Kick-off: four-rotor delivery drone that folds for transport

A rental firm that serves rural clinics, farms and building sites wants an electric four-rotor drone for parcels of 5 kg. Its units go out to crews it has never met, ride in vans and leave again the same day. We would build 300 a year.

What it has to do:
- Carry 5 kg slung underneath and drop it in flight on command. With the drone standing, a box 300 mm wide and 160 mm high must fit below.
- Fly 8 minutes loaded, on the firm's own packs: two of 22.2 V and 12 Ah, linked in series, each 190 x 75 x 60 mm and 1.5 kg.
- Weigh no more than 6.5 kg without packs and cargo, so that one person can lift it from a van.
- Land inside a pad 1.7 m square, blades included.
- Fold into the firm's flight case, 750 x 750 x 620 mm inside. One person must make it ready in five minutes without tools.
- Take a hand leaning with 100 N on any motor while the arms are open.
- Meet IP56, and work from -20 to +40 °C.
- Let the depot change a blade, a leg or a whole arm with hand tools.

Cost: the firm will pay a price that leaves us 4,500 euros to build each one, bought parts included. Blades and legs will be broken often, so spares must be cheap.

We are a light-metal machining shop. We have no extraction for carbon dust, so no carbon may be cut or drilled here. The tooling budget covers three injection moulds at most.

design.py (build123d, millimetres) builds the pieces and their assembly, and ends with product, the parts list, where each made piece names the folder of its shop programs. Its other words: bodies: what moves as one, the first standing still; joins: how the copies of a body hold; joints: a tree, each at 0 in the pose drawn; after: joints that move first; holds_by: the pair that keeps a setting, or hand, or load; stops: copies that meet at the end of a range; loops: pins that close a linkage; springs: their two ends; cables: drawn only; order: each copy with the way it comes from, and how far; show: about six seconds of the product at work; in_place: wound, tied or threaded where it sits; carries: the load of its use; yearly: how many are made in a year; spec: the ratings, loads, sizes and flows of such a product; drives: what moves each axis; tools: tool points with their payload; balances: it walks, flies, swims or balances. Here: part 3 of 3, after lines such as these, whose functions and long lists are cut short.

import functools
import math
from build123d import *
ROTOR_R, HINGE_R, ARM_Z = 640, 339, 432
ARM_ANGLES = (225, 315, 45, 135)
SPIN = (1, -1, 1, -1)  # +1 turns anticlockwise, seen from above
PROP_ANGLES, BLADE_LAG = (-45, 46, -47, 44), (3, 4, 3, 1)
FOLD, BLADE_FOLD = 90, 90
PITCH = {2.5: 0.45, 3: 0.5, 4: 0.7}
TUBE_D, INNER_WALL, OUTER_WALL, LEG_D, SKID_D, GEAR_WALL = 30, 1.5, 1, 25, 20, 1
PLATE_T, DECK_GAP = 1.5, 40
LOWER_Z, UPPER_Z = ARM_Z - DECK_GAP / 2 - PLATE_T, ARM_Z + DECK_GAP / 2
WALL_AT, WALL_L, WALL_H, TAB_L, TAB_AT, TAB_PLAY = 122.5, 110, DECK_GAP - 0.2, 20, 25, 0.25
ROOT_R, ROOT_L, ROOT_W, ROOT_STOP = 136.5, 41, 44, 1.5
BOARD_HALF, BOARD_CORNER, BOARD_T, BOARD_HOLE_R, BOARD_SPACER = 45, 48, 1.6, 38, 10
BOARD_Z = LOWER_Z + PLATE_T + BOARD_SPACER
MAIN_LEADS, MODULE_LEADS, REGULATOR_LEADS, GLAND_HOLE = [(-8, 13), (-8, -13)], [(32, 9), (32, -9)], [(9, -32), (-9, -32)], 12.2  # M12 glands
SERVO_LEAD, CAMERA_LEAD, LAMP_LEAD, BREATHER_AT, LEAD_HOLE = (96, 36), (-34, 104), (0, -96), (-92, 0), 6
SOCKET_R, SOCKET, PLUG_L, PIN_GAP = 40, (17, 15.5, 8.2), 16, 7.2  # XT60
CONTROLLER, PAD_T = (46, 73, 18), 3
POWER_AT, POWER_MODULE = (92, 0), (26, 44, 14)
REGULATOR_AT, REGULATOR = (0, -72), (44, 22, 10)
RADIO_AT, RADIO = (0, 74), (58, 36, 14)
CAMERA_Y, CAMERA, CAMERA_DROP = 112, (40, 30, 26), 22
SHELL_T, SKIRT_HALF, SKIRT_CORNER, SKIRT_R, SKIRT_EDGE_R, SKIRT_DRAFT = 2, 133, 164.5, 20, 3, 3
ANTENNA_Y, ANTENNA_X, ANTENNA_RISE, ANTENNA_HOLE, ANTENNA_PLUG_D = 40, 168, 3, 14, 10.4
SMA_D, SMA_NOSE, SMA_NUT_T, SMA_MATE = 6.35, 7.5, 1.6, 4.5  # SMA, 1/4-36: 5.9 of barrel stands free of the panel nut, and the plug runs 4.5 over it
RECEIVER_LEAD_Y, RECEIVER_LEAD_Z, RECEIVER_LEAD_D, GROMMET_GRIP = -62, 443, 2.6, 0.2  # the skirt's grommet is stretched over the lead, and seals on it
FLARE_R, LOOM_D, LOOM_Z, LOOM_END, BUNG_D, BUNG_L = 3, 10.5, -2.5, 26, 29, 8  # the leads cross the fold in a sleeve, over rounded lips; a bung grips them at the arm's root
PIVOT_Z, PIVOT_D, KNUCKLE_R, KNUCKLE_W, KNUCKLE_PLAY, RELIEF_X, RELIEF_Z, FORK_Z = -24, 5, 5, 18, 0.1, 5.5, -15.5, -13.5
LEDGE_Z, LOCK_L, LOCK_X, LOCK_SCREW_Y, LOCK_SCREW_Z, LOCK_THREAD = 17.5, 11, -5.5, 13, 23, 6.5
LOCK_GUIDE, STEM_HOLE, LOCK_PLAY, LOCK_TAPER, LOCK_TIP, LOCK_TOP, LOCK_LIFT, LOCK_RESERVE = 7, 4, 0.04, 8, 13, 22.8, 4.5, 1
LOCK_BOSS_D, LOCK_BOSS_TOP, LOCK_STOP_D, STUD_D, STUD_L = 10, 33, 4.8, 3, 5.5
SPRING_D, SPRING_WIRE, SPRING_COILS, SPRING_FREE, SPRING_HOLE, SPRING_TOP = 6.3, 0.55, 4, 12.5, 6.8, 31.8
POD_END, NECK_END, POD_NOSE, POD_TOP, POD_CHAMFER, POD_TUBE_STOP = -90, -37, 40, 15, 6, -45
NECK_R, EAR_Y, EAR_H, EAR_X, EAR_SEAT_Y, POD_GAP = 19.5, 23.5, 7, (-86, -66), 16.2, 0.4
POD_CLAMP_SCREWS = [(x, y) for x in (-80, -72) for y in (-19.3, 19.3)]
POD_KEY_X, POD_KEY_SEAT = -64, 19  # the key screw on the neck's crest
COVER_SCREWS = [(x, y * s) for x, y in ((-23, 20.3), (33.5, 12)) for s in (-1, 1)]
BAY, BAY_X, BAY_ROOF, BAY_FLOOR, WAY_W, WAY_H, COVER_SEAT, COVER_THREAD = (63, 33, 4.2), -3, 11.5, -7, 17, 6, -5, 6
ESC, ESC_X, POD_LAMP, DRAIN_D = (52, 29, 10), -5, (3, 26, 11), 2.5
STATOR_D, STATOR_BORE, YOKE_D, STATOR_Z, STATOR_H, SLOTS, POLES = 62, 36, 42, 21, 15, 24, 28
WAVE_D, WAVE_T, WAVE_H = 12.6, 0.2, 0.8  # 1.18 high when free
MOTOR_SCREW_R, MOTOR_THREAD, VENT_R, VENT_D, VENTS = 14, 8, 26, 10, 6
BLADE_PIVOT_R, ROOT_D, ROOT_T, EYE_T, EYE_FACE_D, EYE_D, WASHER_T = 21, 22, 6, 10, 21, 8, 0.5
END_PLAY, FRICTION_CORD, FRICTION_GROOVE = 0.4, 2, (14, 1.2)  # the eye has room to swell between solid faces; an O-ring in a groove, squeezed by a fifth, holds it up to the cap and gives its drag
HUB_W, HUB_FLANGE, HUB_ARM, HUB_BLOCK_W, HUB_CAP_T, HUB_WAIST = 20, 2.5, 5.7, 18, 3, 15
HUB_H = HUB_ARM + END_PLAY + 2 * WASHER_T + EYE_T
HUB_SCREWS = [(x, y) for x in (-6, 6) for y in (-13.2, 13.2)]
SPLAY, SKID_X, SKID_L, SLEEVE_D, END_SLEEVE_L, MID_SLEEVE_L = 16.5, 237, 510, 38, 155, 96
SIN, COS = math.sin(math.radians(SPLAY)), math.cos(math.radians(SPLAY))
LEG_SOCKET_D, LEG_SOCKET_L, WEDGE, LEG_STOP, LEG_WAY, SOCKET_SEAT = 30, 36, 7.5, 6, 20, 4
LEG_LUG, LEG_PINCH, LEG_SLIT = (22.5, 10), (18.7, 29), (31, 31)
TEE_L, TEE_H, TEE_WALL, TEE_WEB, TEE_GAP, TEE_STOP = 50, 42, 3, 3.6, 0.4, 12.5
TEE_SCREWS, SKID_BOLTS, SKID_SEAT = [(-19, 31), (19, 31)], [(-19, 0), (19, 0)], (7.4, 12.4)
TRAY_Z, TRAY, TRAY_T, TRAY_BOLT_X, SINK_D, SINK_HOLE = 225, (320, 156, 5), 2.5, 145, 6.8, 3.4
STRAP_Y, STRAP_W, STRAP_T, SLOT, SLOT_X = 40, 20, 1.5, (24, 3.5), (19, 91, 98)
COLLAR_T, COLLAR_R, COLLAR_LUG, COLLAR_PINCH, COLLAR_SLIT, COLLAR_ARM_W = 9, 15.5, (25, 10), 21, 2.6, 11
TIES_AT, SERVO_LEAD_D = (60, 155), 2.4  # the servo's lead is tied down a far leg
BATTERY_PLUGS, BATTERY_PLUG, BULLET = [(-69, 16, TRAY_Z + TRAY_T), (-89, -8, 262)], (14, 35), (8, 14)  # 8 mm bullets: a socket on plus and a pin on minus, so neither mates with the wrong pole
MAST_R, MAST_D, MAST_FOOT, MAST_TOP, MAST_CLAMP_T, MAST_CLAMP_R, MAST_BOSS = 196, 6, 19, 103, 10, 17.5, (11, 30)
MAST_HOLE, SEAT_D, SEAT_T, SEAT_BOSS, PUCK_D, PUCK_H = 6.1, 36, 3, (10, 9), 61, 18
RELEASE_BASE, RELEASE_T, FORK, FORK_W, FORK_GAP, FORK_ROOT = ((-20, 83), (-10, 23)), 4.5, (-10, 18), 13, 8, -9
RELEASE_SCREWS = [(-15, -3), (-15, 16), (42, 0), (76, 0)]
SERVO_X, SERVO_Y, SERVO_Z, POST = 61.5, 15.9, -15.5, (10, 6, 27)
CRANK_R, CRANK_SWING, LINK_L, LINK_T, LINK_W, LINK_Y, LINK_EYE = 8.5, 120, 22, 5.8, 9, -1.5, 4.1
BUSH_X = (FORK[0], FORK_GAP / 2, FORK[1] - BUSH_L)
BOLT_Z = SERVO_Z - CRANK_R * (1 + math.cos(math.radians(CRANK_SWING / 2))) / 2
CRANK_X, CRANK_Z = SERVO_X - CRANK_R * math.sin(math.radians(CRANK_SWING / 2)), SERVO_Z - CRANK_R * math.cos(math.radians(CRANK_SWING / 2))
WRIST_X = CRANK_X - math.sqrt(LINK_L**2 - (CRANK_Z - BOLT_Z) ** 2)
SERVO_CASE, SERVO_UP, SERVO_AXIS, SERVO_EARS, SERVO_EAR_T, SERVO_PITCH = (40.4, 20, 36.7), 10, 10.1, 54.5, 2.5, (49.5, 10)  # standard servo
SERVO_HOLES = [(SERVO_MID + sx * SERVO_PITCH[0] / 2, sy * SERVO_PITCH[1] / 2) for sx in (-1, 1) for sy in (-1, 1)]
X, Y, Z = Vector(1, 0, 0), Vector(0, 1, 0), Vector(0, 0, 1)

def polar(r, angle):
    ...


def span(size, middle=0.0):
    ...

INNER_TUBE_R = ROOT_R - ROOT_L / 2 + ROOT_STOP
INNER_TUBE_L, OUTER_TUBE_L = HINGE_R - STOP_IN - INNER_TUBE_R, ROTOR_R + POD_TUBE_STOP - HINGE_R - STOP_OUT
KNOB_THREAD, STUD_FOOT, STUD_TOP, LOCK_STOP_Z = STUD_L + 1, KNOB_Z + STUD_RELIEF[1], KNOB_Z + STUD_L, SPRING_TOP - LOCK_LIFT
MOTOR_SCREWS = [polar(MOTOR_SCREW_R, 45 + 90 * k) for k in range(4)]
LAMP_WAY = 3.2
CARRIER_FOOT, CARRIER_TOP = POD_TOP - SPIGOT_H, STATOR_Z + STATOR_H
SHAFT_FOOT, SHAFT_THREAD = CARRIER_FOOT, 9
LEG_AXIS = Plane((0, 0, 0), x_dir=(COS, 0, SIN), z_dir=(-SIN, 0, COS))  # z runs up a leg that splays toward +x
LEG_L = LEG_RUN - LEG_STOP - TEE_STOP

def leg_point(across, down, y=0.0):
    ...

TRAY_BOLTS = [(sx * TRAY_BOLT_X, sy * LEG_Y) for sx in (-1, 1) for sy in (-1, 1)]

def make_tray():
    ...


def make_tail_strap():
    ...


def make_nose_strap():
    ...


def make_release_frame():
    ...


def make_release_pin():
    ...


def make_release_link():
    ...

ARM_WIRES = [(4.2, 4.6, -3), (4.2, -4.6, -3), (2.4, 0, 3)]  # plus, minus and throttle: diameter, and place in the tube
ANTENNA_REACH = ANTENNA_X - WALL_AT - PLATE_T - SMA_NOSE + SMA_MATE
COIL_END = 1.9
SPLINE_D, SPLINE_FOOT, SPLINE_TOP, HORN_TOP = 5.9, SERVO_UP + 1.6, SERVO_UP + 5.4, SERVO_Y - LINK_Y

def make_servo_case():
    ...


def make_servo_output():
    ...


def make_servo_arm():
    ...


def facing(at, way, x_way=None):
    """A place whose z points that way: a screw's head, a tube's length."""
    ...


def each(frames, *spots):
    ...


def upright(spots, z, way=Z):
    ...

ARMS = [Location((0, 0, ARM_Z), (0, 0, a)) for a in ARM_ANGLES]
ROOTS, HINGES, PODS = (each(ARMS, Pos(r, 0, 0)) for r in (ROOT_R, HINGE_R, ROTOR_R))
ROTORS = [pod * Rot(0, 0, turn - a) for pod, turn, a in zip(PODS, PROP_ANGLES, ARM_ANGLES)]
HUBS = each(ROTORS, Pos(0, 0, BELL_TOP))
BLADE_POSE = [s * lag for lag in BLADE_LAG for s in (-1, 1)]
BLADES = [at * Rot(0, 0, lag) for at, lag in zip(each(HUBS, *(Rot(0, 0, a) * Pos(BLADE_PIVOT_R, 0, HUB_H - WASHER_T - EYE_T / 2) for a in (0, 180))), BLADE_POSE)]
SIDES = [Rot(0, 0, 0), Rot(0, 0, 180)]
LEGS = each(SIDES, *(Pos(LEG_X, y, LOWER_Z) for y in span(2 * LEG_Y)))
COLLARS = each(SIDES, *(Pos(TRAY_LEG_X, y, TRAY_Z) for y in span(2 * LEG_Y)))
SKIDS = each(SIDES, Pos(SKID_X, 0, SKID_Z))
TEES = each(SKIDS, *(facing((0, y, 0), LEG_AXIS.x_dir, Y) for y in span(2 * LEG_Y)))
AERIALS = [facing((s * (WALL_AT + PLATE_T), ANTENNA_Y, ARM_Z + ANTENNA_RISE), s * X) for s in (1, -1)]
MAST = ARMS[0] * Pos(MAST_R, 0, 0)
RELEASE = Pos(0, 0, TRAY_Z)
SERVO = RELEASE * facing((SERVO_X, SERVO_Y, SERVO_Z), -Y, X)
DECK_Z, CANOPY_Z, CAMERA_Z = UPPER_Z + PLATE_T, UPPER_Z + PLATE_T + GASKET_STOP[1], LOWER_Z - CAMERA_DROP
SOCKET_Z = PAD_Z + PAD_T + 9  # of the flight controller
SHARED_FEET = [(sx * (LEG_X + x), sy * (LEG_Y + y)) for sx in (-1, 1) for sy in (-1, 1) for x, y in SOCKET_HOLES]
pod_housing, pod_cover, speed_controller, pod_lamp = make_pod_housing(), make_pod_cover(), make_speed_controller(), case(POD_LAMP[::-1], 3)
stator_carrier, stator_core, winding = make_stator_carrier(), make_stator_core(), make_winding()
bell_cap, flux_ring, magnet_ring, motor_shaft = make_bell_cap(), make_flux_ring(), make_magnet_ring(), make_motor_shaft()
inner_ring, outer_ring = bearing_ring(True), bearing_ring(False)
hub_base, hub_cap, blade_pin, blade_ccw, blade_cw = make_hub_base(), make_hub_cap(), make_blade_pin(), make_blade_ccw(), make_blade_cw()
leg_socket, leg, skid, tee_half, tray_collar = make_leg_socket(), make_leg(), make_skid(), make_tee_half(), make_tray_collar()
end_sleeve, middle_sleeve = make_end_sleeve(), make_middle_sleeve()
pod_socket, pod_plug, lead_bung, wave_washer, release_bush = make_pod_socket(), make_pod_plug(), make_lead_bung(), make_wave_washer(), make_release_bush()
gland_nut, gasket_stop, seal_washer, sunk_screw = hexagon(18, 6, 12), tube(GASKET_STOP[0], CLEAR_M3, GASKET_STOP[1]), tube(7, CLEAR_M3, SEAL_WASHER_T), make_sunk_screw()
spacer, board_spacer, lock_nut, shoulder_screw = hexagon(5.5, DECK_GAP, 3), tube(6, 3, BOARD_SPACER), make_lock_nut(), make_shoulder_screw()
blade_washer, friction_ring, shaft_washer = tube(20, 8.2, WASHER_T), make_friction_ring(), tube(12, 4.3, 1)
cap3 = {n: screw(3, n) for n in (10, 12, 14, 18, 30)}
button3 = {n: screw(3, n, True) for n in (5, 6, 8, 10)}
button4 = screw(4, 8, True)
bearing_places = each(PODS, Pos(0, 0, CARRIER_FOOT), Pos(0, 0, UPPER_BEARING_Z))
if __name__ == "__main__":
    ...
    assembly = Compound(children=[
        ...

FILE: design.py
        *[at * cap3[14] for at in each(PODS, *upright(POD_CLAMP_SCREWS, EAR_H))],  # Pod clamp screw
        *[at * button3[6] for at in each(PODS, Pos(POD_KEY_X, 0, POD_KEY_SEAT))],  # Pod key screw
        *[at * cap3[10] for at in each(PODS, *upright(COVER_SCREWS, COVER_SEAT, -Z))],  # Cover screw
        *[at * speed_controller for at in each(PODS, Pos(ESC_X, 0, BAY_FLOOR))],  # Speed controller
        *[at * pod_lamp for at in each(PODS, facing((POD_NOSE, 0, 1.5 - POD_LAMP[2] / 2), X, Z))],  # Pod lamp
        *[at * stator_carrier for at in PODS],  # Stator carrier
        *[at * button3[10] for at in each(PODS, *upright(MOTOR_SCREWS, BAY_ROOF, -Z))],  # Motor screw
        *[at * stator_core for at in PODS],  # Stator core
        *[at * winding for at in PODS],  # Stator winding
        *[at * outer_ring for at in bearing_places],  # Bearing outer ring
        *[at * inner_ring for at in bearing_places],  # Bearing inner ring
        *[at * motor_shaft for at in ROTORS],  # Motor shaft
        *[at * wave_washer for at in each(ROTORS, Pos(0, 0, CARRIER_TOP - WAVE_H))],  # Wave washer
        *[at * shaft_washer for at in each(ROTORS, Pos(0, 0, SHAFT_FOOT - 1))],  # Shaft washer
        *[at * button4 for at in each(ROTORS, facing((0, 0, SHAFT_FOOT - 1), -Z))],  # Shaft screw
        *[at * bell_cap for at in ROTORS],  # Bell cap
        *[at * flux_ring for at in ROTORS],  # Flux ring
        *[at * magnet_ring for at in ROTORS],  # Rotor magnets
        *[at * hub_base for at in HUBS],  # Hub base
        *[at * button3[8] for at in each(HUBS, *upright(HUB_SCREWS, HUB_FLANGE))],  # Hub screw
        *[at * hub_cap for at in each(HUBS, Pos(0, 0, HUB_H))],  # Hub cap
        *[at * blade_pin for at in each(BLADES, Pos(0, 0, WASHER_T + EYE_T / 2 - HUB_H))],  # Blade pin
        *[at * button4 for at in each(BLADES, Pos(0, 0, EYE_T / 2 + WASHER_T + HUB_CAP_T))],  # Blade bolt
        *[at * blade_washer for at in each(BLADES, Pos(0, 0, -EYE_T / 2 - WASHER_T), Pos(0, 0, EYE_T / 2))],  # Blade washer
        *[at * friction_ring for at in each(BLADES, Pos(0, 0, -EYE_T / 2 - WASHER_T - (END_PLAY + FRICTION_GROOVE[1]) / 2))],  # Friction ring
        *[at * blade_ccw for k, at in enumerate(BLADES) if SPIN[k // 2] > 0],  # Blade CCW
        *[at * blade_cw for k, at in enumerate(BLADES) if SPIN[k // 2] < 0],  # Blade CW
        *[at * leg_socket for at in LEGS],  # Leg socket
        *[at * cap3[12] for at in upright(SHARED_FEET, LOWER_Z - SOCKET_SEAT, -Z)],  # Leg socket screw
        *[at * cap3[10] for at in each(LEGS, facing(leg_point(-LEG_PINCH[0], LEG_PINCH[1], LEG_LUG[1] / 2), Y))],  # Leg screw
        *[at * leg for at in each(LEGS, facing(leg_point(0, LEG_STOP), -LEG_AXIS.z_dir))],  # Leg
        *[at * skid for at in each(SKIDS, facing((0, -SKID_L / 2, 0), Y, LEG_AXIS.x_dir))],  # Skid
        *[at * middle_sleeve for at in each(SKIDS, facing((0, -MID_SLEEVE_L / 2, 0), Y))],  # Middle sleeve
        *[at * end_sleeve for at in each(SKIDS, *(facing((0, s * SKID_L / 2, 0), -s * Y) for s in (-1, 1)))],  # End sleeve
        *[at * tee_half for at in each(TEES, Rot(0, 0, 0), Rot(0, 180, 0))],  # Tee half
        *[at * cap3[14] for at in each(TEES, *upright(TEE_SCREWS, TEE_GAP + TEE_WEB))],  # Tee screw
        *[at * lock_nut for at in each(TEES, *upright(TEE_SCREWS, -TEE_GAP - TEE_WEB, -Z))],  # Tee nut
        *[at * cap3[30] for at in each(TEES, *upright(SKID_BOLTS, SKID_SEAT[1]))],  # Skid bolt
        *[at * lock_nut for at in each(TEES, *upright(SKID_BOLTS, -SKID_SEAT[1], -Z))],  # Skid nut
        *[at * tray_collar for at in COLLARS],  # Tray collar
        *[at * cap3[10] for at in each(COLLARS, facing((COLLAR_PINCH, COLLAR_LUG[1] / 2, -COLLAR_T / 2), Y))],  # Collar screw
        Pos(0, 0, TRAY_Z) * make_tray(),  # Tray-1
        *[at * cap3[18] for at in upright(TRAY_BOLTS, TRAY_Z - COLLAR_T, -Z)],  # Tray bolt
        *[at * lock_nut for at in upright(TRAY_BOLTS, TRAY_Z + TRAY_T)],  # Tray nut
        Pos(0, -STRAP_Y, TRAY_Z) * make_tail_strap(),  # Tail strap-1
        Pos(0, STRAP_Y, TRAY_Z) * make_nose_strap(),  # Nose strap-1
        RELEASE * make_release_frame(),  # Release frame-1
        *[RELEASE * facing((x, 0, BOLT_Z), X) * release_bush for x in BUSH_X],  # Release bush
        *[at * sunk_screw for at in upright(RELEASE_SCREWS, TRAY_Z + TRAY_T)],  # Release screw
        SERVO * make_servo_case(),  # Servo case-1
        SERVO * make_servo_output(),  # Servo output-1
        SERVO * Rot(0, 0, -90 - CRANK_SWING / 2) * make_servo_arm(),  # Servo arm-1
        *[at * button4 for at in each([SERVO], *upright(SERVO_HOLES, SERVO_EAR_T))],  # Servo screw
        RELEASE * facing((0, 0, BOLT_Z), X, -Z) * make_release_pin(),  # Release pin-1
        RELEASE * facing((WRIST_X, LINK_Y - 0.1, BOLT_Z), -Y, (CRANK_X - WRIST_X, 0, CRANK_Z - BOLT_Z)) * make_release_link(),  # Release link-1
        *[RELEASE * facing((x, LINK_Y, z), -Y) * shoulder_screw for x, z in ((CRANK_X, CRANK_Z), (WRIST_X, BOLT_Z))],  # Link screw
    ])


# ---- The product
def point(place, *at):
    return [round(v, 3) for v in (place * Pos(*at)).position]


def way(place, *along):
    return [round(v, 5) for v in ((place * Pos(*along)).position - place.position).normalized()]


def of(k, *names, per=1):
    """The copies of these pieces that belong to arm, leg or skid k."""
    return [f"{name}-{k * per + i + 1}" for name in names for i in range(per)]


def every(name, count):
    return of(0, name, per=count)


def blades(k):
    return of(k // 2, "Blade CCW" if SPIN[k] > 0 else "Blade CW", per=2)


def made(name, material, finish, **more):
    return {name: {"folder": name.lower().replace(" ", "_"), "material": material, "finish": finish, **more}}


def unit(name, material, finish, grams, **more):
    return {"bought": name, "material": material, "finish": finish, "grams": grams, **more}


def carbon_tube(d, wall, length):
    grams = round(math.pi * (d - wall) * wall * length * 1.55e-3, 1)
    return unit(f"carbon fibre tube {d} x {wall:g}, roll-wrapped, twill face, ground to {d} -0.1, cut to {length:.1f}", "carbon fibre laminate", CARBON, grams)


def thread(male, d, start, end, pitch=None):
    return {"male": male, "d": d, "pitch": pitch or PITCH[d], "from": list(start), "to": list(end)}


def put(copies, place=Location(), along=(0, 0, 1), travel=40, **more):
    return {"put": [copies] if isinstance(copies, str) else copies, "from": way(place, *along), "travel": travel, **more}


def group(name, steps, *coming):
    return [{"group": name, "steps": steps}, put("@" + name, *coming)]


def lead(d, finish, *stops):
    """A cable through stops of (body, place, point, direction)."""
    return {"d": d, "finish": finish, "through": [[body, point(place, *at), way(place, *along)] for body, place, at, along in stops]}


def fixed_lead(d, finish, *stops):
    return lead(d, finish, *(("frame", Location(), at, along) for at, along in stops))


UP, DOWN, OUT, IN, LEFT, RIGHT = (0, 0, 1), (0, 0, -1), (1, 0, 0), (-1, 0, 0), (0, 1, 0), (0, -1, 0)
HERE, FOUR, LEG_DOWN = Location(), range(4), (SIN, 0, -COS)
ALLOY, STAINLESS, HARD_STAINLESS = "aluminium 6061-T6", "stainless steel 303", "stainless steel 420"
SHEET = "carbon fibre laminate"
BLACK, CARBON, RED_WIRE, BLACK_WIRE = "#1b1b1d anodised aluminium", "#29262a plastic", "#c01830 plastic", "black rubber"
BLACK_SCREWS = ("Pinch screw", "Collar screw", "Tee screw", "Skid bolt", "Mast screw", "Canopy screw")
SERVO_NAME = "waterproof metal-gear servo, standard case, 5 V, 2 N m stalled, with an 8.5 mm aluminium arm"
STATOR_NAME = "wound stator 6215 of a brushless outrunner motor, 24 slots, 180 rpm/V, 44 V, 2200 W and 3 N m peak"

def arm_leads(k):
    """Two power wires and the throttle lead from the body to the pod, then the pod's own phase and lamp leads."""
    arm, hinge, pod, body = ARMS[k], HINGES[k], PODS[k], f"arm {k + 1}"
    esc_end, plug_z = ESC_X - ESC[0] / 2, BOARD_Z + BOARD_T + SOCKET[2] / 2 - ARM_Z
    slack = lambda on, start, crests, y: [(on, hinge, (start + 36 * i, y, -8 * (-1) ** i), OUT) for i in range(crests)]  # waves in each tube, which the fold draws out
    bundled = lambda y, z: [(on, hinge, (x, 0.47 * y, LOOM_Z + 0.5 * z + 0.5), OUT) for on, x in (("frame", -LOOM_END), (body, LOOM_END))]
    run = lambda y, z: [*(("frame", arm, (INNER_TUBE_R + x, y, z), OUT) for x in (-ROOT_STOP, BUNG_L)), *slack("frame", -198, 5, y), *bundled(y, z),
                        *slack(body, 54, 6, y), (body, pod, (POD_TUBE_STOP, y, -3), OUT), (body, pod, (esc_end, y, -3), OUT)]
    sx, sy = (math.copysign(1, v) for v in polar(1, ARM_ANGLES[k]))
    power = [lead(d, finish, ("frame", arm, (SOCKET_R + SOCKET[0] / 2 + PLUG_L, math.copysign(PIN_GAP / 2, y), plug_z), OUT), *run(y, z)) for (d, y, z), finish in zip(ARM_WIRES, (RED_WIRE, BLACK_WIRE))]
    d, y, z = ARM_WIRES[-1]
    throttle = lead(d, "white plastic", ("frame", HERE, (sx * (CONTROLLER[0] / 2 - 1), sy * 24, SOCKET_Z), (sx, 0.4 * sy, 0)), ("frame", arm, (68, 0, DECK_Z - ARM_Z), (1, 0, -1)), *run(y, z))
    # Braided sleeve, shrunk on at both ends: it takes the rubbing, and is stiff enough to push the leads back into the tubes as the arm opens
    sleeve = lead(LOOM_D, "#1a1a1a fabric", ("frame", hinge, (-LOOM_END, 0, LOOM_Z), OUT), (body, hinge, (LOOM_END, 0, LOOM_Z), OUT))
    phase_z = BAY_FLOOR + ESC[2] + 1.75  # they lie along the controller, so that the cover can be let down
    phases = [lead(3.5, BLACK_WIRE, (body, pod, (ESC_X + 20, 1.8 * y, phase_z), IN), (body, pod, (x - VENT_R + 11, 1.8 * y, phase_z), IN), (body, pod, (x - VENT_R, y, phase_z + 11), UP),
                   (body, pod, (x - VENT_R, y, STATOR_Z - COIL_END), UP)) for x, y in (polar(2.3, a) for a in (60, 180, 300))]
    lamp = lead(1.6, BLACK_WIRE, (body, pod, (ESC_X + ESC[0] / 2, 0, -LAMP_WAY / 2), OUT), (body, pod, (POD_NOSE, 0, -LAMP_WAY / 2), OUT))
    return [*power, throttle, sleeve, *phases, lamp]


def body_leads():
    floor, side = LOWER_Z + PLATE_T + 6, CONTROLLER[0] / 2 - 1
    radio_side, power_side, regulator_end = RADIO[0] / 2, POWER_AT[0] - POWER_MODULE[0] / 2, REGULATOR[0] / 2
    tied = [(point(LEGS[1], *leg_point(0, down, -(LEG_D + SERVO_LEAD_D) / 2)), LEG_DOWN) for down in TIES_AT]
    return [
        *(fixed_lead(6.5, finish, ((*pad, BOARD_Z), DOWN), ((*pad, LOWER_Z - 24), DOWN), ((x, y, 315), DOWN), ((x, y, z + BATTERY_PLUG[1]), DOWN))
          for finish, pad, (x, y, z) in zip((RED_WIRE, BLACK_WIRE), MAIN_LEADS, BATTERY_PLUGS)),
        *(fixed_lead(2, finish, ((x, y, BOARD_Z + BOARD_T), UP), ((x + 14, y, BOARD_Z + 11), OUT), ((power_side, y, floor + 2), OUT)) for (x, y), finish in zip(MODULE_LEADS, (RED_WIRE, BLACK_WIRE))),
        fixed_lead(3, BLACK_WIRE, ((POWER_AT[0], -POWER_MODULE[1] / 2, floor), RIGHT), ((76, -42, floor + 12), (-1, 0, 0.7)), ((56, -38, DECK_Z), (-0.3, 0.3, 1)), ((side, -12, SOCKET_Z), IN)),
        fixed_lead(2.4, RED_WIRE, ((POWER_AT[0], POWER_MODULE[1] / 2, floor), LEFT), ((radio_side, RADIO_AT[1] - 10, floor), IN)),
        fixed_lead(2.4, BLACK_WIRE, ((-radio_side, RADIO_AT[1] - 10, floor), IN), ((-46, 42, DECK_Z), (0, -0.5, 1)), ((-side, 12, SOCKET_Z), OUT)),
        *(fixed_lead(2, BLACK_WIRE, ((s * radio_side, RADIO_AT[1], floor), (s, 0, 0)), ((s * 75, ANTENNA_Y + 10, floor + 3), (s, -0.6, 0.2)), ((s * (WALL_AT - 8), ANTENNA_Y, ARM_Z + ANTENNA_RISE), (s, 0, 0))) for s in (1, -1)),
        fixed_lead(2.4, BLACK_WIRE, ((-radio_side, RADIO_AT[1] + 10, floor), IN), ((-44, 92, floor + 8), (0.2, 1, 0.3)), ((*CAMERA_LEAD, LOWER_Z + PLATE_T), DOWN), ((*CAMERA_LEAD, LOWER_Z - 2), DOWN), ((-24, 82, CAMERA_Z + 4), (1, -0.3, 0)), ((-10, CAMERA_Y - CAMERA[1] / 2, CAMERA_Z), LEFT)),
        fixed_lead(2, BLACK_WIRE, ((-side, -12, SOCKET_Z), IN), ((-40, -48, DECK_Z), (0.2, -0.6, -1)), ((-12, -88, floor + 12), (1, -0.6, -0.3)), ((*LAMP_LEAD, LOWER_Z + 4), DOWN), ((*LAMP_LEAD, LOWER_Z), DOWN)),
        *(fixed_lead(2, finish, ((x, y, BOARD_Z + BOARD_T), UP), ((x, y - 12, BOARD_Z + 11), RIGHT), ((x, REGULATOR_AT[1] + REGULATOR[1] / 2, floor), RIGHT)) for (x, y), finish in zip(REGULATOR_LEADS, (RED_WIRE, BLACK_WIRE))),
        fixed_lead(2, "white plastic", ((side, 0, SOCKET_Z), OUT), ((42, -24, SOCKET_Z + 6), (0, -1, -0.2)), ((32, -48, DECK_Z - 4), (0, -0.5, -1)), ((36, -70, floor + 8), (0, -0.5, -1)), ((regulator_end, REGULATOR_AT[1] - 5, floor - 1), IN)),
        fixed_lead(SERVO_LEAD_D, BLACK_WIRE, ((regulator_end, REGULATOR_AT[1] + 5, floor - 1), OUT), ((58, -34, floor - 2), LEFT), ((58, 18, floor - 2), LEFT), ((82, 36, floor + 10), (1, 0, 0.3)),
                   ((*SERVO_LEAD, LOWER_Z + 6), DOWN), ((*SERVO_LEAD, LOWER_Z - 4), DOWN), *tied,
                   ((174, 50, TRAY_Z + 4), DOWN), ((154, 44, TRAY_Z + SERVO_Z), IN), ((SERVO_X + SERVO_AXIS, SERVO_Y + SERVO_CASE[2] - SERVO_UP - 4, TRAY_Z + SERVO_Z), IN)),
        lead(RECEIVER_LEAD_D, BLACK_WIRE, ("frame", MAST, (-6, -21, MAST_TOP + SEAT_T), DOWN), ("frame", MAST, (0, -6, 70), DOWN), ("frame", MAST, (4, -14, 38), (0, -0.2, -1)),
             ("frame", HERE, (-152, -88, RECEIVER_LEAD_Z + 4), LEFT), ("frame", HERE, (-SKIRT_HALF - 3, RECEIVER_LEAD_Y, RECEIVER_LEAD_Z), OUT), ("frame", HERE, (-118, RECEIVER_LEAD_Y, RECEIVER_LEAD_Z), OUT),
             ("frame", HERE, (-76, -42, RECEIVER_LEAD_Z + 1), (1, 0.2, 0)), ("frame", HERE, (-56, -37, DECK_Z), (0.3, 0.3, 1)), ("frame", HERE, (-side, 0, SOCKET_Z), OUT)),
    ]


def arm_order(k):
    """An arm is built on the bench. The speed controller comes with its long leads, which are sleeved, given their plug and drawn through tubes and hinge as these go on."""
    arm = ARMS[k]
    one, two, four = (lambda *names, n=n: of(k, *names, per=n) for n in (1, 2, 4))
    outer, inner = two("Bearing outer ring"), two("Bearing inner ring")
    lock = [put(one("Lock pin")), put(one("Lock spring")), put(one("Lock housing")), put(one("Lock knob"))]
    # The finished bell is spun on a balancer, and brought to grade G6.3 with epoxy putty in its fan pockets
    bell = [put(one("Bell cap")), put(one("Motor shaft")), put(one("Flux ring"), arm, DOWN), put(one("Rotor magnets"), arm, DOWN), put(one("Wave washer"), arm, DOWN)]
    motor = [put(one("Stator carrier")), put([outer[0], inner[0]], arm, DOWN), put([outer[1], inner[1]]), put(one("Stator core", "Stator winding")),
             *group(f"bell {k + 1}", bell, arm, UP, 50), put(one("Shaft washer"), arm, DOWN), put(one("Shaft screw"), arm, DOWN)]
    cover = [put(one("Pod cover")), put(one("Speed controller")), put(one("Pod lamp"), arm, OUT)]
    pod = [put(one("Pod housing")), *group(f"motor {k + 1}", motor, arm, UP), put(four("Motor screw"), arm, DOWN), *group(f"cover {k + 1}", cover, arm, DOWN), put(four("Cover screw"), arm, DOWN)]
    mast = [put("Mast clamp-1", arm, OUT, 150), put("Mast screw-1", arm, LEFT)] if k == 0 else []
    crosses = four("Cross screw")
    whole = [put(one("Inner tube")), *mast, put(one("Inner hinge"), arm, OUT, 60),
             *group(f"outer hinge {k + 1}", [put(one("Outer hinge")), put(one("Catch"), arm, IN), put(two("Catch screw"), arm, OUT)], arm, OUT),
             put(one("Pivot pin"), arm, RIGHT, 50), put(one("Pivot clip"), arm, DOWN, 15), *group(f"lock {k + 1}", lock, arm, UP), put(two("Lock screw"), arm, IN, 12),
             put(one("Outer tube"), arm, OUT, 60), put(crosses[::2], arm, LEFT), put(crosses[1::2], arm, RIGHT), put(four("Pinch screw"), arm, LEFT),
             *group(f"pod {k + 1}", pod, arm, OUT, 60), put(one("Pod key screw")), put(four("Pod clamp screw")), put(one("Lead bung"), arm, IN, 20)]
    return [*group(f"whole arm {k + 1}", whole, arm, OUT, 70), put(one("Root key screw"), arm, DOWN), put(one("Pod plug"), arm, OUT, 15)]


def propeller_order(k):
    """Blades are paired on a knife-edge balancer, the heavier sanded under its tip until their moments agree within 0.1%."""
    washers = of(k, "Blade washer", per=4)
    return [*group(f"hub {k + 1}", [put(of(k, "Hub base")), put(of(k, "Blade pin", per=2), HERE, DOWN)], HERE, UP), put(of(k, "Hub screw", per=4)), put(of(k, "Friction ring", per=2)), put(washers[::2]), put(blades(k)), put(washers[1::2]),
            put(of(k, "Hub cap")), put(of(k, "Blade bolt", per=2))]


def gear_order(k):
    side, halves, sleeves = SIDES[k], of(k, "Tee half", per=4), of(k, "End sleeve", per=2)
    outward, inward = tuple(LEG_AXIS.x_dir), tuple(-LEG_AXIS.x_dir)
    skid = [put(of(k, "Skid")), put(of(k, "Middle sleeve"), side, LEFT, 320), put(halves[::2], side, outward), put(halves[1::2], side, inward), put(of(k, "Tee screw", "Skid bolt", per=4), side, outward),
            put(of(k, "Tee nut", "Skid nut", per=4), side, inward), put(sleeves[0], side, RIGHT, 170), put(sleeves[1], side, LEFT, 170)]
    return [put(of(k, "Leg", per=2), side, LEG_DOWN, 50), put(of(k, "Leg screw", per=2), side, LEFT, 20), put(of(k, "Tray collar", per=2), side, LEG_DOWN, 220),
            put(of(k, "Collar screw", per=2), side, LEFT, 20), *group(f"skid {k + 1}", skid, side, LEG_DOWN, 50)]


def all_arms(name, value):
    return {f"{name} {k + 1}": value for k in FOUR}


def spin(degrees):
    return {f"rotor {k + 1}": SPIN[k] * degrees for k in FOUR}


def blade_folds(degrees):
    return {f"blade {k + 1}{side}": s * degrees - BLADE_POSE[2 * k + i] for k in FOUR for i, (side, s) in enumerate((("a", 1), ("b", -1)))}


product = {
    "name": "Folding four-rotor delivery drone, 5 kg payload",
    "yearly": 300,
    "pieces": {
        # Laminate with its fibres laid evenly all round (0, 90 and +-45 degrees); its seller cuts, drills and countersinks it to our drawings
        **{key: piece for name in ("Lower plate", "Upper plate", "Controller bridge", "Side wall", "Tray") for key, piece in made(name, SHEET, CARBON).items()},
        # Carbon tube needs diamond tools and dust extraction: its seller cuts it to length and drills the screw holes
        "Inner tube": carbon_tube(TUBE_D, INNER_WALL, INNER_TUBE_L), "Outer tube": carbon_tube(TUBE_D, OUTER_WALL, OUTER_TUBE_L),
        "Leg": carbon_tube(LEG_D, GEAR_WALL, LEG_L), "Skid": carbon_tube(SKID_D, GEAR_WALL, SKID_L),
        **{key: piece for name in ("Root clamp", "Root cap", "Inner hinge", "Outer hinge", "Lock housing", "Pod housing", "Pod cover", "Stator carrier", "Bell cap", "Hub base", "Hub cap",
                                   "Leg socket", "Tray collar", "Mast clamp", "Receiver seat", "Release frame") for key, piece in made(name, ALLOY, BLACK).items()},
        **made("Skirt", "ABS", "#252224 paint"), **made("Canopy", "ABS", "#252224 paint"),
        **made("Canopy gasket", "foam", "black rubber"), **made("Floor gasket", "foam", "black rubber"), **made("Damping pad", "foam", "#303030 rubber"), **made("Mast", "aluminium 7075-T6", BLACK),
        **made("Distribution board", "FR4", "green plastic"), **made("Camera bracket", "aluminium 5052-H32", BLACK),
        **made("Catch", HARD_STAINLESS, "blackened steel"), **made("Pivot pin", HARD_STAINLESS, "stainless steel"), **made("Release pin", STAINLESS, "stainless steel"),
        **made("Lock pin", HARD_STAINLESS, "stainless steel", threads=[thread(True, STUD_D, (0, 0, STUD_TOP), (0, 0, STUD_FOOT))]),
        **made("Lock knob", STAINLESS, "stainless steel", threads=[thread(False, STUD_D, (0, 0, 0), (0, 0, KNOB_THREAD))]),
        **made("Lock spring", "stainless steel 304", "stainless steel"),
        **made("Flux ring", "mild steel S235", "#2a2a2c paint"), **made("Motor shaft", HARD_STAINLESS, "stainless steel"), **made("Blade pin", HARD_STAINLESS, "stainless steel"),
        **made("Blade CCW", "PA6-GF30", "#262427 plastic"), **made("Blade CW", "PA6-GF30", "#262427 plastic"), **made("Tee half", "PA6-GF30", "#1d1d1f plastic"),
        **made("End sleeve", "foam", "#222222 rubber"), **made("Middle sleeve", "foam", "#222222 rubber"), **made("Release link", "acetal (POM)", "black plastic"),
        **{name: {"bought": size, "material": "stainless steel A2", "finish": "blackened steel" if name in BLACK_SCREWS else "stainless steel"} for size, names in {
            "ISO4762 M3x10": ("Pinch screw", "Cover screw", "Leg screw", "Collar screw", "Mast screw"), "ISO4762 M3x12": ("Leg socket screw",),
            "ISO4762 M3x14": ("Root cap screw", "Canopy screw", "Pod clamp screw", "Tee screw"), "ISO4762 M3x18": ("Tray bolt",), "ISO4762 M3x30": ("Skid bolt",),
            "ISO7380 M3x5": ("Cross screw",), "ISO7380 M3x6": ("Board screw", "Camera screw", "Catch screw", "Pod key screw"), "ISO7380 M3x10": ("Bracket screw", "Motor screw"),
            "ISO7380 M3x8": ("Lower plate screw", "Upper plate screw", "Bridge screw", "Lock screw", "Hub screw", "Root key screw"), "ISO7380 M4x8": ("Shaft screw", "Servo screw", "Blade bolt"),
            "ISO10642 M3x8": ("Release screw",), "ISO10511 M3": ("Bracket nut", "Tee nut", "Skid nut", "Tray nut"), "DIN6799 4": ("Pivot clip",)}.items() for name in names},
        "Spacer": unit("hexagon standoff M3 x 40, female-female, 5.5 across flats, aluminium", "aluminium", "#b01c28 anodised aluminium", 2.4,
                       threads=[thread(False, 3, (0, 0, 0), (0, 0, 10)), thread(False, 3, (0, 0, DECK_GAP), (0, 0, DECK_GAP - 10))]),
        "Board spacer": unit("aluminium round spacer M3 x 10, threaded, outside 6", "aluminium", "#b01c28 anodised aluminium", 0.6, threads=[thread(False, 3, (0, 0, 0), (0, 0, BOARD_SPACER))]),
        "Link screw": unit("shoulder screw 4 x 6, M3, 12.9", "alloy steel 12.9", "blackened steel", 1.7, threads=[thread(True, 3, (0, 0, -1.5), (0, 0, -7))]),
        "Shaft washer": unit("large or penny washer ISO7093 M4, 12 x 1, stainless steel", "stainless steel A2", "stainless steel", 0.8),
        "Wave washer": unit("wave spring washer for bearing 624, 12.6 x 10 x 0.2, 15 N", "spring steel", "bright steel", 0.072, flexible=True),
        "Release bush": unit("wrapped composite bush 6 x 8 x 6", "mild steel strip with sintered bronze and PTFE lining", "tin-plated steel", 0.99),
        "Blade washer": unit("plastic washer M8, 8.2 x 20 x 0.5, thin, nylon", "pa66", "black plastic", 0.15),
        "Friction ring": {"bought": "ORING 8x2", "material": "rubber EPDM", "finish": "black rubber"},
        "Canopy washer": {"bought": "NYLON M3", "material": "pa66", "finish": "black plastic"},
        "Gasket stop": unit("aluminium round spacer M3 x 5, plain, outside 6", "aluminium", BLACK, 0.27),
        "Cable gland": {"bought": "GLAND M12", "material": "pa6", "finish": "black plastic"}, "Gland nut": {"bought": "ISO4035 M12x1.5", "material": "pa6", "finish": "black plastic"},
        "Cable tie": unit("cable tie 2.5 x 160, nylon, 80 N", "pa66", "black plastic", 0.45, flexible=True),
        "Arm grommet": unit("rubber grommet for a 35 mm hole, 35 x 28, 2 mm panel", "rubber", "black rubber", 5.3),
        "Lead grommet": unit("rubber grommet for a 6 mm hole, 6 x 2.4, 1.5 mm panel", "rubber", "black rubber", 0.25),
        "Antenna grommet": unit("rubber grommet for a 14 mm hole, 14 x 10, 2 mm panel", "rubber", "black rubber", 0.8),
        "Lead bung": unit("slit three-hole sealing insert of an M40 cable gland, 29 x 8", "rubber EPDM", "black rubber", 5.6),
        "Breather": unit("self-adhesive vent membrane, 12 across, waterproof", "polyester", "white plastic", 0.05),
        "Skirt grommet": unit("rubber grommet for a 6 mm hole, 6 x 2.4, 2 mm panel", "rubber", "black rubber", 0.25),
        "Bearing outer ring": {"bought": "BEARING 6800"}, "Bearing inner ring": {"bought": "BEARING 6800"},
        "Stator core": unit(STATOR_NAME, "electrical steel", "#3c6b3a paint", 115), "Stator winding": unit(STATOR_NAME, "copper", "copper", 55),
        "Rotor magnets": unit("magnet rotor ring of a brushless outrunner motor 6215, 28 poles, N45SH", "neodymium", "nickel", 28),
        "Speed controller": unit("brushless speed controller board 12S 50 V 80 A, sensorless, potted, with lamp output", "FR4 in epoxy", "#1c3c2c plastic", 42),
        "Pod lamp": unit("LED position lamp 5 V 0.5 W, sealed", "polycarbonate", "#6a6866 plastic", 2),
        "Pod socket": unit("XT60PW board socket, keyed, 60 A", "nylon and brass", "yellow plastic", 4), "Pod plug": unit("XT60 cable plug, keyed, 60 A", "nylon and brass", "yellow plastic", 4),
        "Battery socket": unit("anti-spark 8 mm bullet battery socket in its keyed red sleeve, female, 250 A", "nylon and brass", "#7a1420 plastic", 14),
        "Battery plug": unit("8 mm bullet battery plug in its keyed black shroud, male, 250 A", "nylon and brass", "black plastic", 14),
        "Flight controller": unit("flight controller with gyroscopes, accelerometers and barometer, 5 V 2.5 W", "aluminium case", "#4a4c50 paint", 56),
        "Power module": unit("power module, 18 to 60 V in, 5 V 5 A and 12 V 2 A out, with voltage sensing and fuse", "aluminium case", "#4a4c50 paint", 30),
        "Servo regulator": unit("servo regulator, 18 to 60 V in, 5 V 4 A out, current-limited and proof against shorts, with signal pass-through", "aluminium case", "#4a4c50 paint", 18),
        "Radio": unit("control and video radio, 2.4 GHz, 12 V 4 W", "aluminium case", "#4a4c50 paint", 52),
        "Status lamp": unit("LED status lamp 5 V 0.5 W, sealed", "polycarbonate", "#e4e4e0 plastic", 8),
        "Camera": unit("pilot's camera with night light, 12 V 3 W, sealed to IP67", "ABS", "black plastic", 42, threads=[thread(False, 3, (s * CAMERA[0] / 2, 0, 0), (s * (CAMERA[0] / 2 - 6), 0, 0)) for s in (1, -1)]),
        "Satellite receiver": unit("satellite receiver puck with compass, 5 V 0.5 W, sealed to IP67", "ABS", "#202022 plastic", 42),
        "Antenna": unit("rod antenna 2.4 GHz with swivel SMA elbow", "TPE", "black plastic", 13, threads=[thread(False, SMA_D, (-ANTENNA_REACH, 0, 0), (SMA_MATE - ANTENNA_REACH, 0, 0), 0.706)]),
        "Antenna socket": unit("SMA bulkhead socket 1/4-36, long barrel", "brass", "brass", 3, threads=[thread(True, SMA_D, (0, 0, SMA_NOSE), (0, 0, -1), 0.706)]),
        "Antenna nut": unit("SMA panel nut 1/4-36", "brass", "brass", 0.3, threads=[thread(False, SMA_D, (0, 0, 0), (0, 0, SMA_NUT_T), 0.706)]),
        "Tail strap": unit("hook-and-loop battery strap 20 x 600 with buckle and non-slip rubber facing", "fabric", "#1a1a1a fabric", 16, flexible=True),
        "Nose strap": unit("hook-and-loop battery strap 20 x 600 with buckle and non-slip rubber facing", "fabric", "#1a1a1a fabric", 16, flexible=True),
        "Servo case": unit(SERVO_NAME, "pa6, glass-filled", "black plastic", 58.8), "Servo output": unit(SERVO_NAME, "brass", "brass", 1.2),
        "Servo arm": unit(SERVO_NAME, "aluminium", "#b01c28 anodised aluminium", 2, threads=[thread(False, 3, (CRANK_R, 0, HORN_TOP), (CRANK_R, 0, HORN_TOP - 5))]),
    },
    "bodies": {
        "frame": ["Lower plate-1"],
        **{f"arm {k + 1}": [*of(k, "Outer hinge", "Catch", "Outer tube", "Pod housing", "Pod cover", "Pod key screw", "Speed controller", "Pod lamp", "Stator carrier", "Stator core", "Stator winding"),
                            *of(k, "Catch screw", "Bearing outer ring", per=2), *of(k, "Pod clamp screw", "Cover screw", "Motor screw", per=4),
                            *of(k, "Pinch screw", per=4)[2:], *of(k, "Cross screw", per=4)[2:]] for k in FOUR},
        **{f"lock {k + 1}": of(k, "Lock pin", "Lock knob") for k in FOUR},
        **{f"rotor {k + 1}": [*of(k, "Bell cap", "Flux ring", "Rotor magnets", "Motor shaft", "Wave washer", "Shaft washer", "Shaft screw", "Hub base", "Hub cap"),
                              *of(k, "Bearing inner ring", "Blade pin", "Blade bolt", "Friction ring", per=2), *of(k, "Hub screw", "Blade washer", per=4)] for k in FOUR},
        **{f"blade {k + 1}{side}": [blade] for k in FOUR for side, blade in zip("ab", blades(k))},
        "crank": ["Servo output-1", "Servo arm-1", "Link screw-1"], "link": ["Release link-1"], "release pin": ["Release pin-1", "Link screw-2"],
    },
    "joins": [
        *([*of(k, a, b), how] for k in FOUR for a, b, how in (
            ("Inner tube", "Root cap", "clamp"), ("Inner tube", "Inner hinge", "clamp"), ("Outer tube", "Outer hinge", "clamp"), ("Outer tube", "Pod housing", "clamp"),
            ("Speed controller", "Pod cover", "glue"), ("Pod lamp", "Pod cover", "glue"), ("Stator core", "Stator carrier", "glue"), ("Motor shaft", "Bell cap", "press"),
            ("Flux ring", "Bell cap", "press"), ("Lead bung", "Inner tube", "press"), ("Rotor magnets", "Flux ring", "glue"), ("Leg", "Leg socket", "clamp"), ("Leg", "Tray collar", "clamp"), ("Pod plug", "Pod socket", "press"))),
        *([copy, *of(k, seat), "press"] for k in FOUR for name, seat in (("Bearing outer ring", "Stator carrier"), ("Blade pin", "Hub base")) for copy in of(k, name, per=2)),
        *([bush, "Release frame-1", "press"] for bush in every("Release bush", 3)),
        *([*of(k, "Pod socket"), "Distribution board-1", "solder"] for k in FOUR),
        *([*of(k, "Leg"), half, "clamp"] for k in FOUR for half in of(k, "Tee half", per=2)),
        *([sleeve, *of(k, "Skid"), "press"] for k in range(2) for sleeve in (*of(k, "End sleeve", per=2), *of(k, "Middle sleeve"))),
        ["Mast clamp-1", "Inner tube-1", "clamp"], ["Mast-1", "Mast clamp-1", "glue"], ["Receiver seat-1", "Mast-1", "glue"],
        *([tie, "Leg-2", "tie"] for tie in every("Cable tie", 2)),
        ["Tail strap-1", "Tray-1", "tie"], ["Nose strap-1", "Tray-1", "tie"],
        ["Damping pad-1", "Controller bridge-1", "glue"], ["Flight controller-1", "Damping pad-1", "glue"], ["Satellite receiver-1", "Receiver seat-1", "glue"],
        *([unit_copy, "Lower plate-1", "glue"] for unit_copy in ("Power module-1", "Servo regulator-1", "Radio-1", "Status lamp-1", "Floor gasket-1", "Breather-1")),
    ],
    "joints": [
        *({"name": f"lock {k + 1}", "type": "slide", "on": "frame", "moves": f"lock {k + 1}", "at": point(HINGES[k], LOCK_X, 0, LOCK_TOP), "axis": list(UP), "range": [0, LOCK_LIFT]} for k in FOUR),
        *({"name": f"fold {k + 1}", "type": "hinge", "on": "frame", "moves": f"arm {k + 1}", "at": point(HINGES[k], 0, 0, PIVOT_Z), "axis": way(HINGES[k], *LEFT), "range": [0, FOLD],
           "after": {f"lock {k + 1}": LOCK_LIFT}, "holds_by": of(k, "Lock pin", "Catch")} for k in FOUR),
        *({"name": f"rotor {k + 1}", "type": "hinge", "on": f"arm {k + 1}", "moves": f"rotor {k + 1}", "at": point(PODS[k], 0, 0, STATOR_Z), "axis": list(UP)} for k in FOUR),
        *({"name": f"blade {k + 1}{side}", "type": "hinge", "on": f"rotor {k + 1}", "moves": f"blade {k + 1}{side}", "at": point(BLADES[2 * k + i], 0, 0, 0), "axis": list(UP),
           "range": list(span(2 * BLADE_FOLD, -BLADE_POSE[2 * k + i])), "holds_by": [of(2 * k + i, "Blade washer", per=2)[0], blades(k)[i]]} for k in FOUR for i, side in enumerate("ab")),
        {"name": "release", "type": "hinge", "on": "frame", "moves": "crank", "at": point(SERVO, 0, 0, SPLINE_FOOT), "axis": list(RIGHT), "range": [0, CRANK_SWING]},
        {"name": "release link", "type": "hinge", "on": "crank", "moves": "link", "at": point(RELEASE, CRANK_X, LINK_Y - 3, CRANK_Z), "axis": list(RIGHT)},
        {"name": "release pin", "type": "slide", "on": "frame", "moves": "release pin", "at": point(RELEASE, FORK[1] - 7, 0, BOLT_Z), "axis": list(OUT)},
    ],
    "stops": [
        *({"joint": f"lock {k + 1}", "at": at, "between": of(k, "Lock pin", piece)} for k in FOUR for at, piece in ((0, "Catch"), (LOCK_LIFT, "Lock housing"))),
        *({"joint": f"fold {k + 1}", "at": at, "between": of(k, "Outer hinge", "Inner hinge")} for k in FOUR for at in (0, FOLD)),
        *({"joint": f"blade {k + 1}{side}", "at": at, "between": [blades(k)[i], *of(k, "Hub base")]} for k in FOUR for i, side in enumerate("ab") for at in span(2 * BLADE_FOLD, -BLADE_POSE[2 * k + i])),
    ],
    "loops": [{"between": ["link", "release pin"], "at": point(RELEASE, WRIST_X, LINK_Y - 3, BOLT_Z), "axis": list(RIGHT)}],
    "springs": [{"copy": f"Lock spring-{k + 1}", "from": [f"lock {k + 1}", point(HINGES[k], LOCK_X, 0, LOCK_TOP)], "to": ["frame", point(HINGES[k], LOCK_X, 0, SPRING_TOP)]} for k in FOUR],
    "drives": [
        *({"joint": f"rotor {k + 1}", "by": of(k, "Stator core", "Rotor magnets"), "rated": 1.3, "peak": 3, "speed": 37200} for k in FOUR),
        {"joint": "release", "by": ["Servo case-1", "Servo output-1"], "rated": 0.65, "peak": 2, "speed": 375},
    ],
    "tools": [{"on": "Release frame-1", "at": point(RELEASE, 0, 0, BOLT_Z), "payload_kg": 5}],
    "balances": True,
    # Rails
    #   44.4 V (50.4 V full), 40 A in hover, 230 A for seconds (4 x 57 A and the regulators): two six-cell 12 Ah packs, which the operator straps to the tray and links
    #     in series, through the 250 A anti-spark socket (plus), the 250 A plug (minus) and 8 AWG silicone leads to the distribution board.
    #     Pulling either isolates the aircraft; the disarm command stops the motors.
    #     A blown fuse would drop it, so the motors' line has none: each controller limits its own current, and the flight controller lands it at 42 V.
    #     The power module and the servo regulator have a 3 A fuse each on the board. The packs and their link belong to the operator's kit and are left out
    #   5 V 5 A from the power module: flight controller, satellite receiver, status lamp.
    #   12 V 2 A from the power module: radio, and through it the camera with its night light.
    #   5 V 4 A from the servo regulator: the release servo alone, so that a stall or a chafed lead leaves the flight controller running.
    # Loads
    #   Each motor, 57 A at its 3 N m peak: its 80 A speed controller, by three 14 AWG phase leads. The controller is sensorless; there is no encoder and no brake.
    #   Each speed controller: two 12 AWG wires from its 60 A XT60 socket on the board, and a throttle lead from the flight controller, through tubes and hinge.
    #   Each pod lamp: the lamp output of its speed controller.
    #   Release servo, 2.6 A stalled: a three-wire lead from its regulator, which takes only signal and ground from the flight controller.
    #   Satellite receiver and status lamp: a lead each to the flight controller. Radio: a lead to the flight controller, and a coaxial lead to each antenna.
    "cables": [*(cable for k in FOUR for cable in arm_leads(k)), *body_leads()],
    "order": [
        put("Lower plate-1"), put(every("Lead grommet", 2)), put(every("Cable gland", 2), HERE, DOWN), put(every("Gland nut", 2)), put(every("Board spacer", 4)), put(every("Board screw", 8)[:4], HERE, DOWN),
        *group("board", [put("Distribution board-1"), put(every("Pod socket", 4))], HERE, UP), put(every("Board screw", 8)[4:]),
        put(["Power module-1", "Servo regulator-1", "Radio-1", "Breather-1"]), put("Status lamp-1", HERE, DOWN), put("Camera bracket-1", HERE, DOWN), put(every("Bracket screw", 2), HERE, DOWN), put(every("Bracket nut", 2)),
        put("Camera-1", HERE, DOWN), put("Camera screw-1", HERE, OUT, 15), put("Camera screw-2", HERE, IN, 15),
        put("Floor gasket-1"), put(every("Root clamp", 4)), put(every("Spacer", 12)), put(every("Lower plate screw", 16), HERE, DOWN), put(every("Leg socket", 4), HERE, DOWN), put(every("Leg socket screw", 12), HERE, DOWN),
        *(step for k in range(2) for step in group(f"wall {k + 1}", [put(of(k, "Side wall")), put(of(k, "Antenna socket"), AERIALS[k], DOWN), put(of(k, "Antenna nut"), AERIALS[k], UP)], HERE, UP, 60)),
        # The caps' screws are run in slack, and tightened through the upper plate once the arms are in and keyed
        put(every("Side wall", 4)[2:], travel=60), put(every("Root cap", 4)), put(every("Root cap screw", 8)), put("Upper plate-1"), put(every("Upper plate screw", 20)),
        put("Skirt-1", travel=130), put("Skirt grommet-1", HERE, IN, 15),
        *(put(of(k, "Arm grommet"), ARMS[k], OUT, 20) for k in FOUR), *(put(of(k, "Antenna grommet"), AERIALS[k], UP, 20) for k in range(2)),
        *(step for k in range(2) for step in gear_order(k)),
        *(step for k in FOUR for step in arm_order(k)),
        put("Controller bridge-1"), put(every("Bridge screw", 4)), put("Damping pad-1"), put("Flight controller-1"),
        *group("tray", [put("Tray-1"), *group("release", [
            put("Release frame-1"), put("Release bush-1", HERE, IN, 15), put("Release bush-2", HERE, OUT, 20), put("Release bush-3", HERE, OUT, 15),
            put(["Servo case-1", "Servo output-1", "Servo arm-1"], HERE, DOWN), put(every("Servo screw", 4), HERE, RIGHT), put("Release pin-1", HERE, IN, 60),
            put("Release link-1", HERE, RIGHT), put(every("Link screw", 2), HERE, RIGHT)], HERE, DOWN), put(every("Release screw", 4))], HERE, RIGHT, 190),
        put(every("Tray bolt", 4), HERE, DOWN, 25), put(every("Tray nut", 4), travel=20),
        {"put": ["Tail strap-1"], "in_place": "threaded"}, {"put": ["Nose strap-1"], "in_place": "threaded"}, *({"put": [tie], "in_place": "tied"} for tie in every("Cable tie", 2)), put(["Battery socket-1", "Battery plug-1"]),
        *(put(of(k, "Antenna"), AERIALS[k], UP, 20) for k in range(2)), put("Canopy gasket-1"), put(every("Gasket stop", 4)),
        put("Canopy-1", travel=60), put(every("Canopy washer", 4)), put(every("Canopy screw", 4)),
        put("Mast-1"), put("Receiver seat-1"), put("Satellite receiver-1"), *(step for k in FOUR for step in propeller_order(k)),
    ],
    # For transport each folded pair of blades is held to its tube by a slotted foam block from the flight case; like the packs it is left out
    "show": [
        {"move": spin(1080), "seconds": 1.5, "steady": True},
        {"move": {**spin(1800), "release": CRANK_SWING}, "seconds": 1, "steady": True},
        {"move": {**{f"rotor {k + 1}": SPIN[k] * 2160 + (ARM_ANGLES[k] - PROP_ANGLES[k] + 90) % 360 for k in FOUR}, "release": 0}, "seconds": 1},
        {"move": {**blade_folds(BLADE_FOLD), **all_arms("lock", LOCK_LIFT)}, "seconds": 1},
        {"move": all_arms("fold", FOLD), "seconds": 1.5},
    ],
    "carries": [{"on": ["Release pin-1"], "newtons": 49}, {"on": ["Tray-1"], "newtons": 30}],
    # The mass is without packs and cargo. For IP56, gaskets, grommets, glands and bungs shut the bay, the board is varnished, and what lies outside is potted or sealed
    "spec": {"grams": 6500, "volts": 44.4, "watts": 1700, "ip": 56,
             "work": [{"drive": "release", "by": "motor", "out": "release pin", "travel": 14.7, "newtons": 45, "rated": 650}],
             # The four arms are alike: full thrust on one, and a hand leaning on another
             "loads": [{"on": "Hub base-1", "newtons": 118, "way": list(UP)}, {"on": "Pod housing-2", "newtons": 100, "way": list(DOWN)}]},
}
